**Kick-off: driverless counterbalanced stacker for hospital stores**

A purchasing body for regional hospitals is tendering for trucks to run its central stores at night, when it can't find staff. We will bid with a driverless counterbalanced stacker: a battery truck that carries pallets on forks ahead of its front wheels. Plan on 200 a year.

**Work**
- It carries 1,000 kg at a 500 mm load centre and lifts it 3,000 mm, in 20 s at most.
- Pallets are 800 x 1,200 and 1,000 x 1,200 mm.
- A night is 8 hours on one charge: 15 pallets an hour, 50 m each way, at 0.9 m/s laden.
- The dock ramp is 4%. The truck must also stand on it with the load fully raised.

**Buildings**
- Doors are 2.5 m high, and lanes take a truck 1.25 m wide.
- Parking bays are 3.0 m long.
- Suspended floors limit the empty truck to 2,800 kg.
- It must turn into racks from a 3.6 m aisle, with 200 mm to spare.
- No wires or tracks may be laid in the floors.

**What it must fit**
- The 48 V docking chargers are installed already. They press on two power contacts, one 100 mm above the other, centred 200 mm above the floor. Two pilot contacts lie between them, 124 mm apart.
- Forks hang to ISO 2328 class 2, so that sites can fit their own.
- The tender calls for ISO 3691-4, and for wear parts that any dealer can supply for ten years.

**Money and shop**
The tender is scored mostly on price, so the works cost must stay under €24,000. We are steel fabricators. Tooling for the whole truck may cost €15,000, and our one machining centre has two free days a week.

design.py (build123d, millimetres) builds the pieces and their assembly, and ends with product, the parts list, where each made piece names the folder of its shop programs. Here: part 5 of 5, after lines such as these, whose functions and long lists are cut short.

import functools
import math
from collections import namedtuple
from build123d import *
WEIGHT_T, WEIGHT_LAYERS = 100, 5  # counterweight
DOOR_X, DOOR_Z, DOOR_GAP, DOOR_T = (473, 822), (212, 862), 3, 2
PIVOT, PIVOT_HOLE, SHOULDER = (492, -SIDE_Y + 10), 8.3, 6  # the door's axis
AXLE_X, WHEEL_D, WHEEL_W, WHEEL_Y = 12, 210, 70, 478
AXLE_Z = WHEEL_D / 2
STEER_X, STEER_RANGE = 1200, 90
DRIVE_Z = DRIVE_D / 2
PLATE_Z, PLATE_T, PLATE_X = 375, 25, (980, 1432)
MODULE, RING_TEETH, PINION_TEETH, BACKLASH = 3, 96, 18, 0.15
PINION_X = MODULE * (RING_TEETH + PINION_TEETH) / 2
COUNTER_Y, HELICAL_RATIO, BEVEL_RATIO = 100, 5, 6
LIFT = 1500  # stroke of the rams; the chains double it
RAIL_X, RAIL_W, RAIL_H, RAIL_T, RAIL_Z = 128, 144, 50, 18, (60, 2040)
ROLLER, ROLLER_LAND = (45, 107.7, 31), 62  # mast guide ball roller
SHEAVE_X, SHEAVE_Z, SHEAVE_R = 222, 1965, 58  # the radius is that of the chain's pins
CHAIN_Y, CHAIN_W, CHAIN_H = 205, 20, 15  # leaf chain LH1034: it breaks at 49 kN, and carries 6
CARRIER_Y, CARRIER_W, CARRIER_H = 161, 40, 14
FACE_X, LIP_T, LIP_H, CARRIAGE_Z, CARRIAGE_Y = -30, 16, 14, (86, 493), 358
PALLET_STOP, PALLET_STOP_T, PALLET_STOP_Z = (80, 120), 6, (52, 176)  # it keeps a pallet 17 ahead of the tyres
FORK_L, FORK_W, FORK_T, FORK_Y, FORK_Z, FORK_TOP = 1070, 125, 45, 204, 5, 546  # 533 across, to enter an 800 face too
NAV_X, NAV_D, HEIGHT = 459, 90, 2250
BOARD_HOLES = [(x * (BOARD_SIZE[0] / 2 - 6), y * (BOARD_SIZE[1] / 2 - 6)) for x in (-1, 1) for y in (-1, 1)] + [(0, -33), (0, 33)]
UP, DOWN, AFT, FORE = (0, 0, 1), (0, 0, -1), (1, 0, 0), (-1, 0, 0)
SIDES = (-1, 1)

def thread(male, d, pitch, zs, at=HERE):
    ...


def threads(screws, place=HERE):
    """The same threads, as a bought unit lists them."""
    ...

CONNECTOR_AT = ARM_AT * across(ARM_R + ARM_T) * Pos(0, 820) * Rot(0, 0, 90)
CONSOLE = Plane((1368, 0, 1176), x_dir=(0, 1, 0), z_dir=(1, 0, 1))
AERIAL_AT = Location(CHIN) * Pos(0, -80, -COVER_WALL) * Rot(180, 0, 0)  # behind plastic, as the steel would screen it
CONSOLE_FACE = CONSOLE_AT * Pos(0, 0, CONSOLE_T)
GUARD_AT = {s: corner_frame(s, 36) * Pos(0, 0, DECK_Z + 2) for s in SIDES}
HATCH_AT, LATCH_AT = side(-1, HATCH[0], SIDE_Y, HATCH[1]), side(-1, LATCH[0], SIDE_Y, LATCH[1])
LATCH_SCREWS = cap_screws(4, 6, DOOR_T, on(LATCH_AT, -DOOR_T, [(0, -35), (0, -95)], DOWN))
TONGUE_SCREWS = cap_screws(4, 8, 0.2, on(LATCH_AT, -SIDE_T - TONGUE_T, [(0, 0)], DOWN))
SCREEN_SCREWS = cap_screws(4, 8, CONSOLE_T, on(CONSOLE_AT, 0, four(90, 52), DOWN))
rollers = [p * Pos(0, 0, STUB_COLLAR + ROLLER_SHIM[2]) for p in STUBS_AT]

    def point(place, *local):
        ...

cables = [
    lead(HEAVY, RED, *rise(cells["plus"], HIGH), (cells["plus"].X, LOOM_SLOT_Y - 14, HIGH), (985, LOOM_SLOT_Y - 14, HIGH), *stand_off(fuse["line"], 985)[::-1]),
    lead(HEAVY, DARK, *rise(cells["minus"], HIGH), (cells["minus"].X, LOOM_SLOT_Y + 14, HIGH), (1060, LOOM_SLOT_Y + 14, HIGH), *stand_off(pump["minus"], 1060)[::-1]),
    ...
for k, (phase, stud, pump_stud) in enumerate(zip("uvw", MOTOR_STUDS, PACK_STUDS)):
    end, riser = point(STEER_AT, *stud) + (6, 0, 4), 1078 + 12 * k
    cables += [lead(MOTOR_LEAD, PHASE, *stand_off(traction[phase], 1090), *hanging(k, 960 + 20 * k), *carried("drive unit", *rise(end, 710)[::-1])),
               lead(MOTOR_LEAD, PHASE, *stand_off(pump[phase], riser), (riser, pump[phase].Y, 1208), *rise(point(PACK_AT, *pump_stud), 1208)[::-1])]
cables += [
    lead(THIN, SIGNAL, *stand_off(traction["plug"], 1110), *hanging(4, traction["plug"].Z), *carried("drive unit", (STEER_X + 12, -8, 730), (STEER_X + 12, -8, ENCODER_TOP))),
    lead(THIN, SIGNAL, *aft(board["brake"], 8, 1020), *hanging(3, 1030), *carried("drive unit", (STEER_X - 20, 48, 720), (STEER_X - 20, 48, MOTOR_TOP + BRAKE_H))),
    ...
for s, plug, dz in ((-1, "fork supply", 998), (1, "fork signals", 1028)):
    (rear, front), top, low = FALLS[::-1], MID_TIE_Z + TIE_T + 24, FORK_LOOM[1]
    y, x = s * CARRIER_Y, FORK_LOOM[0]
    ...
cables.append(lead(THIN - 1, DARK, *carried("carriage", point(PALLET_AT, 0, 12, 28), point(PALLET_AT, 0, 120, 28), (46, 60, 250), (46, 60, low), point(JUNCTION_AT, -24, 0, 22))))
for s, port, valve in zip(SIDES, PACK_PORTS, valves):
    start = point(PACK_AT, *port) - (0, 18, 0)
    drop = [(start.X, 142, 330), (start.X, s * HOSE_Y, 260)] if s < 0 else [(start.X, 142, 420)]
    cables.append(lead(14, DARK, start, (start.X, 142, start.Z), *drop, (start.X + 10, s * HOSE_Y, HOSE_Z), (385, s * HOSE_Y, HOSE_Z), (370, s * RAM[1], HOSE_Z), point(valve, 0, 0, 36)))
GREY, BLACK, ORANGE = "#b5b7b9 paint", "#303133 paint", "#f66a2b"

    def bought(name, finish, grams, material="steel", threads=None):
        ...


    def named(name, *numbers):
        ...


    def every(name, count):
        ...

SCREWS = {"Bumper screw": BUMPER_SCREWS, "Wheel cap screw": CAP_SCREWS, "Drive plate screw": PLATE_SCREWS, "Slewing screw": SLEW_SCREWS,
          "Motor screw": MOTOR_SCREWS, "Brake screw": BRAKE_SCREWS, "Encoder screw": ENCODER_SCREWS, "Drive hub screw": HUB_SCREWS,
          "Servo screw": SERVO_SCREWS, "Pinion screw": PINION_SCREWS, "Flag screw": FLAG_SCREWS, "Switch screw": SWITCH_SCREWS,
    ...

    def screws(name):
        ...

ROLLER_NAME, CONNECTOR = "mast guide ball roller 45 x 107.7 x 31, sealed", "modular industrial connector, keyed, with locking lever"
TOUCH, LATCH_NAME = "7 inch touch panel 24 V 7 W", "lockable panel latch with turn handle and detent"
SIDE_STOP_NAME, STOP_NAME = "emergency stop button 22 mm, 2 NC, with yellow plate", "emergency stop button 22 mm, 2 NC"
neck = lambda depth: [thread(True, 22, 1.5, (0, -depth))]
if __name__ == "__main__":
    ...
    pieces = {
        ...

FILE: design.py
        "Console plug": bought(CONNECTOR, "#8a8c8e paint", 190, "aluminium"),
        "Main fuse": bought("fuse 300 A 80 V in its holder", "black plastic", 220, "bakelite"),
        "Branch fuse": bought("bolt-down fuse 40 A 80 V in its holder", "black plastic", 60, "PA6"),
        "Aerial": bought("self-adhesive Wi-Fi patch aerial with its lead", "black plastic", 8, "PC"),
        "Computer": bought("fanless navigation computer 24 V 35 W", "#55585c paint", 2100, "aluminium"),
        "Safety controller": bought("modular safety controller 24 V 8 W with motion monitor, CAN gateway and two relay outputs 6 A", "#e8c41c plastic", 700, "PC"),
        "Radio": bought("Wi-Fi client 24 V 4 W", "#55585c paint", 300, "aluminium"),
        "Horn": bought("voice alarm horn 24 V 10 W", "black plastic", 300, "ABS"),
        "Fan": bought("fan 120 x 38, 24 V 5 W, with finger guard", "black plastic", 260, "PBT"),
        "Battery": bought("lithium iron phosphate battery 48 V 300 Ah with fuse, protection, thermistors, truck and charger CAN, and a keyed 320 A plug", "#2c3f55 paint", 150000),
        "Side stop": bought(SIDE_STOP_NAME, "#e8d419 plastic", 50, "PA6", neck(14)),
        "Side stop knob": bought(SIDE_STOP_NAME, "#b0181c plastic", 15, "PA6"),
        "Console stop": bought(STOP_NAME, "#5a1416 plastic", 40, "PA6", neck(14)),
        "Console stop knob": bought(STOP_NAME, "#b0181c plastic", 15, "PA6"),
        "Mode switch": bought("selector switch 22 mm", "#38393b plastic", 35, "PA6", neck(14)),
        "Mode knob": bought("selector switch 22 mm", "#b8b8b8 plastic", 5, "PA6"),
        "Reset button": bought("push button 22 mm, yellow", "#38393b plastic", 35, "PA6", neck(14)),
        "Reset cap": bought("push button 22 mm, yellow", "#d8cc14 plastic", 3, "PC"),
        "Start button": bought("push button 22 mm, green", "#38393b plastic", 35, "PA6", neck(14)),
        "Start cap": bought("push button 22 mm, green", "#b4e664 plastic", 3, "PC"),
        "Key switch": bought("key switch 22 mm", "#38393b plastic", 45, "PA6", neck(14)),
        "Key": bought("key switch 22 mm", "chrome", 12),
        "Status lamp": bought("white LED pilot lamp 22 mm, 24 V", "white plastic", 25, "PC", neck(14)),
        "Service socket": bought("panel socket M12 with cap", "chrome", 20, "brass", [thread(True, 12, 1.75, (0, -22))]),
        "Screen": bought(TOUCH, "#252628 plastic", 560, "ABS", threads(SCREEN_SCREWS, CONSOLE_FACE)),
        "Screen glass": bought(TOUCH, "#4d1c86 plastic", 60, "glass"),
        "Latch case": bought(LATCH_NAME, GREY, 110, "zinc", [thread(False, 4, 0.7, (-2, -7), LATCH_AT.inverse() * p) for p in LATCH_SCREWS.spots]),
        "Latch handle": bought(LATCH_NAME, GREY, 60, "zinc", threads(TONGUE_SCREWS, LATCH_AT)),
        "Latch tongue": bought("cam for a panel latch, 80 mm", "zinc steel", 75),
    }

    def wheel_body(k):
        return [f"Wheel hub-{k}", f"Load tyre-{k}", f"Wheel cap-{k}", *named("Wheel bearing outer", 2 * k - 1, 2 * k), *named("Wheel cap screw", 3 * k - 2, 3 * k - 1, 3 * k)]

    def ones(*names):
        return [f"{n}-1" for n in names]

    def twos(*names):
        return [f"{n}-{k}" for n in names for k in (1, 2)]

    def stubs(*numbers):
        return [copy for name in ("Roller stub", "Roller shim", "Roller inner ring") for copy in named(name, *numbers)]

    gearbox_fixed = [*ones("Gear case", "Wheel shaft seal"), *twos("Wheel shaft bearing", "Countershaft bearing")]
    bodies = {
        "chassis": ["Base plate-1"],
        "near wheel": wheel_body(1),
        "far wheel": wheel_body(2),
        "drive unit": [*gearbox_fixed, *ones("Slewing inner ring", "Ring gear", "Traction stator", "Brake magnet", "Traction encoder", "Steering flag"),
                       *screws("Motor screw"), *screws("Brake screw"), *screws("Encoder screw"), *screws("Flag screw")],
        "drive wheel": [*ones("Wheel shaft", "Drive hub", "Drive tyre"), *screws("Drive hub screw")],
        "countershaft": ["Countershaft-1"],
        "rotor": ones("Traction rotor", "Input pinion", "Brake disc"),
        "pinion": ones("Steering shaft", "Pinion", "End washer", "Pinion screw"),
        "inner mast": [*twos("Inner rail", "Inner tie", "Sheave hanger", "Sheave pin", "Push tube", "Ram socket", "Rod screw", "Ram rod", "Sheave bearing inner",
                             "Guide sleeve", "Sheave screw", "Carriage stop"), "Inner header-1", *named("End washer", 2, 3), *stubs(1, 2, 3, 4)],
        **{f"sheave {k}": [f"Sheave-{k}", f"Sheave bearing outer-{k}"] for k in (1, 2)},
        **{f"guide wheel {k}": [f"Guide wheel-{k}"] for k in (1, 2)},
        **{f"roller {k}": [f"Roller-{k}"] for k in range(1, 9)},
        "carriage": [*ones("Carriage plate", "Upper bar", "Lower bar", "Chain bar", "Junction box", "Pallet sensor", "Pallet stop"), *every("Backrest slat", 6),
                     *twos("Carriage post", "Cheek", "Fork", "Fork lock", "Tip sensor", "Tip shoe", "Backrest hoop", "Backrest leg", "Chain anchor",
                           "Anchor washer", "Anchor jam nut", "Carrier bracket", "Carrier screw"),
                     *stubs(5, 6, 7, 8), *every("Anchor nut", 4), *screws("Tip sensor screw"), *screws("Tip shoe screw"), *screws("Pallet stop screw"),
                     *screws("Backrest screw"), *screws("Junction screw"), *screws("Pallet sensor screw")],
        "door": ["Door-1", "Latch case-1", *screws("Latch screw")],
        "latch": ones("Latch handle", "Latch tongue", "Tongue screw"),
    }

    # MIG fillet welds; the hood is TIG welded.
    welds = [("Base plate-1", [*ones("Front bulkhead", "Rear bulkhead", "Door side plate", "Far side plate", "Skirt"), *twos("Drive wall")]),
             ("Front bulkhead-1", ones("Battery tray", "Shelf", "Door side plate", "Far side plate")),
             ("Rear bulkhead-1", [*ones("Battery tray", "Shelf", "Door side plate", "Far side plate"), *twos("Drive wall")]),
             ("Door side plate-1", ones("Fender", "Stub axle", "Shackle lug", "Stop block", "Stop seat", "Skirt")),
             ("Far side plate-1", ["Fender-2", "Stub axle-2", "Shackle lug-2", "Stop seat-2", "Skirt-1", *named("Stop block", 2, 3)]),
             ("Drive wall-1", twos("Steering stop")),
             ("Charge box-1", ones("Skirt", "Charge lid")),
             ("Hood wall-1", ones("Hood roof", "Hood front")),
             ("Carriage plate-1", ones("Upper bar", "Lower bar")),
             ("Backrest hoop-1", ["Backrest hoop-2", "Backrest leg-1", *named("Backrest slat", 1, 2, 3)]),
             ("Backrest hoop-2", ["Backrest leg-2", *named("Backrest slat", 4, 5, 6)])]
    for k in (1, 2):
        welds += [(f"Outer rail-{k}", [*ones("Mast foot", "Lower tie", "Middle tie", "Top tie"), f"Mast gusset-{k}", f"Doubler-{k}"]),
                  (f"Mast gusset-{k}", ["Mast foot-1"]), (f"Doubler-{k}", ["Lower tie-1"]), (f"Ram saddle-{k}", ["Middle tie-1"]),
                  (f"Lower duct-{k}", ones("Lower tie", "Middle tie")), (f"Upper duct-{k}", ["Top tie-1"]),
                  (f"Inner rail-{k}", ["Inner header-1", *twos("Inner tie"), f"Sheave hanger-{k}", *named("Roller stub", 2 * k - 1, 2 * k)]),
                  (f"Sheave hanger-{k}", ["Inner header-1", f"Sheave pin-{k}"]), (f"Push tube-{k}", ["Inner header-1", f"Ram socket-{k}"]),
                  (f"Cheek-{k}", [*ones("Upper bar", "Lower bar", "Chain bar"), *named("Roller stub", 2 * k + 3, 2 * k + 4)]),
                  (f"Carriage post-{k}", ones("Upper bar", "Lower bar", "Carriage plate"))]
    presses = [*((bush, "Rear cover-1") for bush in every("Cover bush", 6)), ("Input pinion-1", "Traction rotor-1"), ("Brake disc-1", "Traction rotor-1"),
               *((f"Roller inner ring-{k}", f"Roller stub-{k}") for k in range(1, 9)),
               *((f"Mast foot dowel-{k}", "Base plate-1") for k in (1, 2)), *((f"Drive plate dowel-{k}", f"Drive wall-{k}") for k in (1, 2)),
               *((f"Load tyre-{k}", f"Wheel hub-{k}") for k in (1, 2)), *((f"Sheave bearing outer-{k}", f"Sheave-{k}") for k in (1, 2)),
               *((f"Wheel bearing outer-{k}", f"Wheel hub-{(k + 1) // 2}") for k in range(1, 5))]
    joins = [[a, b, "weld"] for a, others in welds for b in others] + [[a, b, "press"] for a, b in presses]
    joins += [["Aerial-1", "Rear cover-1", "glue"], ["Screen glass-1", "Screen-1", "glue"], ["Door buffer-1", "Stop block-1", "glue"]]
    joins += [[f"Terminal post-{k}", f"Power bar-{k}", "solder"] for k in (1, 2)]  # silver solder
    joins += [[f"Side stop knob-{k}", f"Side stop-{k}", "press"] for k in (1, 2)]  # it slides and latches inside the bought button

    def hinge(name, base, moves, at, axis, **more):
        return {"name": name, "type": "hinge", "on": base, "moves": moves, "at": list(at), "axis": list(axis), **more}

    ACROSS = (0, 1, 0)
    joints = [
        hinge("steering", "chassis", "drive unit", (STEER_X, 0, PLATE_Z - 19), UP, range=[-STEER_RANGE, STEER_RANGE]),
        hinge("traction", "drive unit", "drive wheel", (STEER_X, COUNTER_Y, DRIVE_Z), ACROSS),
        hinge("countershaft", "drive unit", "countershaft", (STEER_X, COUNTER_Y, 235), UP),
        hinge("traction rotor", "drive unit", "rotor", (STEER_X, 0, 480), UP),
        hinge("steering pinion", "chassis", "pinion", (STEER_X + PINION_X, 0, PLATE_Z), UP),
        *(hinge(f"{n} wheel", "chassis", f"{n} wheel", (AXLE_X, s * (WHEEL_Y + WHEEL_W / 2), AXLE_Z), ACROSS) for n, s in (("near", -1), ("far", 1))),
        {"name": "lift", "type": "slide", "on": "chassis", "moves": "inner mast", "at": [RAIL_X, 0, 300], "axis": UP, "range": [0, LIFT]},
        {"name": "carriage", "type": "slide", "on": "inner mast", "moves": "carriage", "at": [RAIL_X, 0, 300], "axis": UP, "range": [0, LIFT]},
        *(hinge(f"roller {k}", "inner mast" if k < 5 else "carriage", f"roller {k}", point(at, 0, 0, ROLLER[2] / 2), ACROSS) for k, at in enumerate(rollers, 1)),
        *(hinge(f"{n} {k}", "inner mast", f"{n} {k}", (SHEAVE_X, s * y, SHEAVE_Z), ACROSS)
          for n, y in (("sheave", CHAIN_Y), ("guide wheel", CARRIER_Y)) for k, s in enumerate(SIDES, 1)),
        hinge("latch", "door", "latch", LATCH_AT.position, (0, -1, 0), range=[0, 90], holds_by=ones("Latch case", "Latch handle")),
        hinge("door", "chassis", "door", (*PIVOT, sum(DOOR_Z) / 2), DOWN, range=[0, 123], after={"latch": 90}, holds_by="hand"),
    ]
    couples = [
        {"follows": "steering pinion", "drive": "steering", "ratio": -RING_TEETH / PINION_TEETH, "between": ones("Pinion", "Ring gear")},
        {"follows": "countershaft", "drive": "traction", "ratio": BEVEL_RATIO, "between": ones("Countershaft", "Wheel shaft"), "unit": True},
        {"follows": "traction rotor", "drive": "countershaft", "ratio": -HELICAL_RATIO, "between": ones("Input pinion", "Countershaft"), "unit": True},
        {"follows": "carriage", "drive": "lift", "ratio": 1, "cable": True},
        *({"follows": f"roller {k}", "drive": drive, "friction": True, "between": [f"Roller-{k}", f"{rail}-{(k - 1) // 2 % 2 + 1}"]}
          for drive, rail, numbers in (("lift", "Outer rail", range(1, 5)), ("carriage", "Inner rail", range(5, 9))) for k in numbers),
    ]

    # ------------------------------------------------------------ order of assembly

    NEAR, FAR = (0, -1, 0), (0, 1, 0)
    OUT = {1: NEAR, 2: FAR}
    IN = {1: FAR, 2: NEAR}

    def put(what, way=None, travel=60):
        what = [what] if isinstance(what, str) else what
        return [{"put": [w if w[0] == "@" or w[-1].isdigit() else f"{w}-1" for w in what], **({"from": list(way), "travel": travel} if way else {})}]

    def both(name, ways=OUT, travel=60):
        return [step for k in (1, 2) for step in put(f"{name}-{k}", ways[k], travel)]

    def drive(name, *numbers):
        """Its screws go in along their own axes."""
        s, ways = SCREWS[name], {}
        for k in numbers or range(1, len(s.spots) + 1):
            ways.setdefault(tuple(round(v, 5) for v in Plane(s.spots[k - 1]).z_dir), []).append(f"{name}-{k}")
        return [step for way, copies in ways.items() for step in put(copies, way, s.length + 3)]

    def group(name, *steps):
        return [{"group": name, "steps": [s for some in steps for s in some]}]

    def reach(copy, *moves):
        """It comes round corners: the moves lead from its place outward."""
        return [{"put": [copy], "path": [list(m) for m in moves]}]

    def lifted(mm):
        return {"lift": mm, **{f"{n} {k}": math.degrees(mm / SHEAVE_R) for n in ("sheave", "guide wheel") for k in (1, 2)}}

    def roller_pairs(first):
        """Two rollers on each side, with their shims."""
        return [step for k in range(first, first + 4) for way in [OUT[(k - first) // 2 + 1]]
                for step in put(f"Roller shim-{k}", way) + put([f"Roller-{k}", f"Roller inner ring-{k}"], way)]

    def wheel(k):
        rings = lambda n: [f"Wheel bearing outer-{n}", f"Wheel bearing inner-{n}"]
        return (group(f"wheel {k}", put(f"Wheel hub-{k}"), put(f"Load tyre-{k}", OUT[k], 80), put(rings(2 * k - 1), OUT[k]), put(rings(2 * k), OUT[k]),
                      put(f"Wheel cap-{k}", OUT[k]), drive("Wheel cap screw", 3 * k - 2, 3 * k - 1, 3 * k))
                + put(f"@wheel {k}", OUT[k], 80) + put(f"Axle nut-{k}", OUT[k]))

    def sheave(k):
        return (group(f"sheave {k}", put(f"Sheave-{k}"), put([f"Sheave bearing outer-{k}", f"Sheave bearing inner-{k}"], IN[k]))
                + put(f"@sheave {k}", IN[k], 90) + put(f"Guide sleeve-{k}", IN[k], 70) + put(f"Guide wheel-{k}", IN[k], 70) + put(f"End washer-{k + 1}", IN[k], 10))

    def fork_on(k, s):
        return (group(f"fork {k}", put(f"Fork-{k}"), put(f"Tip sensor-{k}", DOWN), drive("Tip sensor screw", 2 * k - 1, 2 * k),
                      put(f"Tip shoe-{k}", DOWN), drive("Tip shoe screw", 2 * k - 1, 2 * k))
                + [{"put": [f"@fork {k}"], "path": [[0, -s * FORK_Y, 0], [0, 0, 15], [-80, 0, 0]]}])

    def corner(k, s):
        way = Plane(GUARD_AT[s]).x_dir
        return put(f"Scanner guard-{k}", way) + put([f"Safety scanner-{k}", f"Scanner window-{k}", f"Scanner lamp-{k}"], way, 80)

    CONSOLE_OUT, CONSOLE_IN = tuple(CONSOLE.z_dir), tuple(-CONSOLE.z_dir)
    knobs = [("Console stop", "Console stop knob"), ("Mode switch", "Mode knob"), ("Reset button", "Reset cap"), ("Status lamp",), ("Key switch", "Key"),
             ("Start button", "Start cap")]
    order = sum([
        # The chassis is welded and painted.
        put("Base plate"), put("Front bulkhead", UP), put(["Battery tray", "Shelf"], AFT), put("Rear bulkhead", AFT), put(twos("Drive wall"), UP),
        put(twos("Steering stop"), FAR),
        group("door side", put("Door side plate"), put("Fender", NEAR), put("Shackle lug", NEAR), put("Stub axle", FAR, 110), put("Stop block", FAR), put("Stop seat", NEAR)),
        put("@door side", NEAR),
        group("far side", put("Far side plate"), put("Fender-2", FAR), put("Shackle lug-2", FAR), put("Stub axle-2", NEAR, 110), put(named("Stop block", 2, 3), NEAR),
              put("Stop seat-2", FAR)),
        put("@far side", FAR),
        put("Skirt", UP), put("Charge box", AFT), put("Charge lid", UP),
        put(twos("Mast foot dowel", "Drive plate dowel"), UP, 30), wheel(1), wheel(2), put("Bumper", DOWN), drive("Bumper screw"), corner(1, -1), corner(2, 1), drive("Scanner screw"),
        *(group(f"pole {k}", put(f"Power bar-{k}"), put(f"Terminal post-{k}", FORE, 20)) for k in (1, 2)),
        group("charging plate", put("Charge block"), put("@pole 1", AFT, 120), put("@pole 2", AFT, 120), put(twos("Pilot bar"), AFT),
              put(named("Charge block washer", *range(5, 13)), FORE, 30), drive("Contact screw")),
        put("@charging plate", AFT, 120), put(every("Charge block washer", 4), AFT, 30), drive("Charge block screw"),
        put(twos("Cable lug"), FORE, 30), put(twos("Lug washer"), FORE, 30), put(twos("Lug nut"), FORE, 30),
        # The drive unit is built on its plate.
        group("drive unit",
              put([*gearbox_fixed, *ones("Wheel shaft", "Countershaft", "Input pinion")]),
              put(["Drive hub", "Drive tyre"], NEAR, 120), drive("Drive hub screw"),
              put("Ring gear", UP), put(["Slewing inner ring", "Slewing outer ring"], UP), put("Drive plate", UP), drive("Slewing screw"),
              put(["Traction stator", "Traction rotor"], UP, 130), drive("Motor screw"),
              put(["Brake magnet", "Brake disc"], UP, 90), drive("Brake screw"), put("Traction encoder", UP), drive("Encoder screw"),
              put(every("Steering switch", 3), UP), drive("Switch screw"), put("Steering flag", UP), drive("Flag screw"),
              put(["Steering servo", "Steering shaft"], UP, 110), drive("Servo screw"), put("Pinion", DOWN, 40),
              put("End washer", DOWN), drive("Pinion screw"), put("Cable arm", UP), drive("Cable arm screw"), put("Grommet-6", UP, 20),
              put(["Console socket", "Console plug"], Plane(CONNECTOR_AT).z_dir), drive("Console socket screw")),
        put("@drive unit", UP, 450), drive("Drive plate screw"),
        *(put(named("Counterweight", 2 * k + 1, 2 * k + 2), UP, 700) for k in range(WEIGHT_LAYERS)),
        put(every("Tie rod", 4), UP, 540), put(every("Tie rod washer", 4), UP), put(every("Tie rod nut", 4), UP),
        # The mast is welded frame by frame, and slid together.
        group("mast",
              put("Mast foot"), put(twos("Outer rail"), FORE), put(twos("Mast gusset"), AFT), put("Lower tie", AFT, 220), put(twos("Doubler"), UP, 140), put(twos("Lower duct"), UP),
              put("Middle tie", AFT, 160), put(twos("Ram saddle"), DOWN), put("Top tie", UP), put(twos("Upper duct"), AFT),
              put("Height encoder", UP, 30), drive("Height encoder screw"), put(named("Carrier bracket", 3, 4), UP), drive("Carrier screw", 3, 4),
              put(named("Anchor nut", 5, 6), UP), put(named("Chain anchor", 3, 4), UP, 170),
              put(named("Anchor washer", 3, 4), DOWN, 130), put(named("Anchor nut", 7, 8), DOWN, 130), put(named("Anchor jam nut", 3, 4), DOWN, 130),
              put(["Ram barrel-1", "Ram rod-1"], UP, 2000), put(["Ram barrel-2", "Ram rod-2"], UP, 2000), drive("Saddle screw"), put(twos("Burst valve"), AFT, 20),
              group("inner mast",
                    put("Inner header"), put(twos("Inner rail"), DOWN), put(twos("Inner tie"), AFT), put(twos("Sheave hanger"), AFT, 100),
                    both("Sheave pin", IN, 30), put(twos("Push tube"), DOWN), put(twos("Ram socket"), DOWN),
                    put(named("Roller stub", 1, 2), NEAR), put(named("Roller stub", 3, 4), FAR), roller_pairs(1),
                    sheave(1), sheave(2), drive("Sheave screw"),
                    group("carriage",
                          put("Carriage plate"), put(["Upper bar", "Lower bar"], AFT), both("Carriage post"), put("Cheek-1", AFT), put("Chain bar", FAR),
                          put("Cheek-2", FAR), put(named("Roller stub", 5, 6), NEAR), put(named("Roller stub", 7, 8), FAR),
                          roller_pairs(5),
                          put(twos("Anchor nut"), UP), put(twos("Chain anchor"), UP, 160),
                          put(twos("Anchor washer"), DOWN, 130), put(named("Anchor nut", 3, 4), DOWN, 130), put(twos("Anchor jam nut"), DOWN, 130),
                          put(twos("Carrier bracket"), UP), drive("Carrier screw", 1, 2),
                          put("Junction box", UP), drive("Junction screw"), put("Pallet sensor", AFT), drive("Pallet sensor screw")),
                    put("@carriage", DOWN, 520), drive("Carriage stop")),
              put("@inner mast", UP, 2100), drive("Rod screw")),
        # It is set down on its dowels, and shimmed plumb at the lower tie.
        reach("@mast", (0, 0, 25), (-400, 0, 0)), drive("Mast foot screw"), drive("Mast tie screw"), put(every("Mast shim", 4), UP),
        fork_on(1, -1), fork_on(2, 1), put(twos("Fork lock"), UP, 70), put("Pallet stop", FORE), drive("Pallet stop screw"),
        group("backrest", put("Backrest hoop"), put("Backrest hoop-2", FAR), put(every("Backrest slat", 6), FORE), put(twos("Backrest leg"), DOWN)),
        put("@backrest", UP, 220), drive("Backrest screw"),
        # The head.
        put("Head base", DOWN, 30), drive("Head base screw"), put(every("Head block", 3), UP), drive("Head block screw"),
        put(["Navigation scanner", "Navigation window"], UP), drive("Navigation screw"), put("Camera", UP), drive("Camera screw"),
        put(["Blue lamp", "Blue lens"], DOWN), drive("Blue lamp screw"), put(["Fork lamp", "Fork lens"], UP), drive("Fork lamp screw"),
        group("hood", put("Hood wall"), put("Hood front", FORE), put("Hood roof", UP), both("Amber lamp"), both("Lamp nut", IN, 20), both("Hood trim", OUT, 10)),
        put("@hood", UP, 230), drive("Hood screw"),
        # Hydraulics and electrics.
        put(["Valve block", "Oil tank", "Pump motor", "Lowering valve"], AFT, 30), drive("Power pack screw"), put("Pressure sensor", FAR, 20),
        group("power panel", put("Power panel"), put([*twos("Inverter", "Contactor", "Branch fuse"), "Steering drive", "Converter", "Main fuse"], AFT),
              drive("Inverter screw"), drive("Module screw")),
        put("@power panel", AFT, 30), drive("Panel screw"), put("Precharge unit", AFT), drive("Precharge screw"),
        put(every("Front grommet", 5), FORE, 25), put(every("Grommet", 3), UP, 20), put(named("Grommet", 4, 5), AFT, 20), put(twos("Slot trim"), AFT, 20),
        put("Fan", AFT), drive("Fan screw"), put("Hatch", NEAR), drive("Hatch screw"),
        put(["Side stop-1", "Side stop knob-1"], NEAR), put(["Side stop-2", "Side stop knob-2"], FAR), both("Switch nut", IN, 35),
        put(["Computer", "Safety controller", "Radio", "Horn"], UP, 400), drive("Shelf screw"),
        put(every("Standoff", len(BOARD_HOLES)), UP), put("Control board", UP, 400), drive("Board screw"),
        *(reach(f"Battery runner-{k}", (0, 0, 20), (-s * 30, 0, 0), (0, -950, 0)) for k, s in enumerate(SIDES, 1)), drive("Runner screw"),
        put("Battery", NEAR, 950), drive("Battery screw"),
        # Door, covers and console.
        put("Door buffer", NEAR), group("door", put("Door"), put(["Latch case", "Latch handle"], NEAR), drive("Latch screw")), put("@door", NEAR),
        *(reach(f"Door pivot-{k}", (0, 0, rise), (28, 260, 0), (0, 0, 500)) for k, rise in ((1, 610), (2, -25))),
        *(reach(copy, (0, 12, 0), (0, 0, 235), (0, 550, 0), (900, 0, 0)) for copy in ones("Latch tongue", "Tongue screw")),
        put(twos("Shackle"), UP), put(twos("Shackle bolt"), FORE), put(twos("Shackle nut"), AFT),
        put("Top cover", UP, 260), drive("Top cover screw"),
        group("rear cover",
              group("console", put("Console plate"), put(["Screen", "Screen glass"], CONSOLE_OUT), drive("Screen screw"),
                    *(put(list(parts), CONSOLE_OUT) for parts in knobs), put(named("Switch nut", *range(3, 9)), CONSOLE_IN),
                    put(twos("Service socket"), CONSOLE_OUT), put(twos("Socket nut"), CONSOLE_IN)),
              put("Rear cover"), put(named("Cover bush", 1, 2, 3), FAR, 10), put(named("Cover bush", 4, 5, 6), NEAR, 10),
              put("@console", CONSOLE_OUT), drive("Console screw"), put(every("Console nut", 4), CONSOLE_IN, 20), put("Aerial", Plane(AERIAL_AT).z_dir, 20)),
        put("@rear cover", AFT, 350), drive("Rear cover screw"),
    ], [])

    product = {
        "name": "Driverless counterbalanced stacker, 1 t",
        "yearly": 200,
        "pieces": pieces,
        "bodies": bodies,
        "joins": joins,
        "joints": joints,
        "couples": couples,
        "stops": [{"joint": "lift", "at": at, "between": ones("Ram rod", "Ram barrel")} for at in (0, LIFT)],
        "rolls": {"along": [1, 0, 0], "wheels": [["near wheel", "Load tyre-1"], ["far wheel", "Load tyre-2"], ["traction", "Drive tyre-1"]], "driven_by": "traction"},
        "drives": [
            {"joint": "traction", "by": ones("Traction stator", "Traction rotor"), "rated": 330, "peak": 825, "speed": 480, "brake": True},
            # 2.4 Nm x 213 x 0.88. Turning the wheel at a stand takes about 300 Nm.
            {"joint": "steering", "by": ones("Steering servo", "Steering shaft"), "rated": 450, "peak": 1100, "speed": 84},
            {"joint": "lift", "by": ones("Ram barrel", "Ram rod"), "rated": 31800, "peak": 38000, "speed": 105, "brake": True},
        ],
        # Empty it tips at 20 degrees; with the load 3 m up, at 9. The load stands against the pallet stop on both forks, of which one is named
        "tools": [{"on": "Fork-1", "at": [FACE_X - PALLET_STOP[0] - 500, 0, FORK_Z + FORK_T], "payload_kg": 1000}],
        "carries": [{"on": twos("Fork"), "newtons": 9810}],
        "cables": cables,
        "order": order,
        "show": [{"move": {"steering": 50}, "seconds": 0.6}, {"move": {"steering": 0}, "seconds": 0.6}, {"move": {"traction": -360}, "seconds": 1.3},
                 {"move": lifted(LIFT), "seconds": 2}, {"move": lifted(100), "seconds": 1.5}, {"move": {"traction": 0}, "seconds": 1.2}],
        "spec": {"size": [2715, 1096, HEIGHT], "grams": 2450000, "volts": 48, "run_hours": 8},
    }
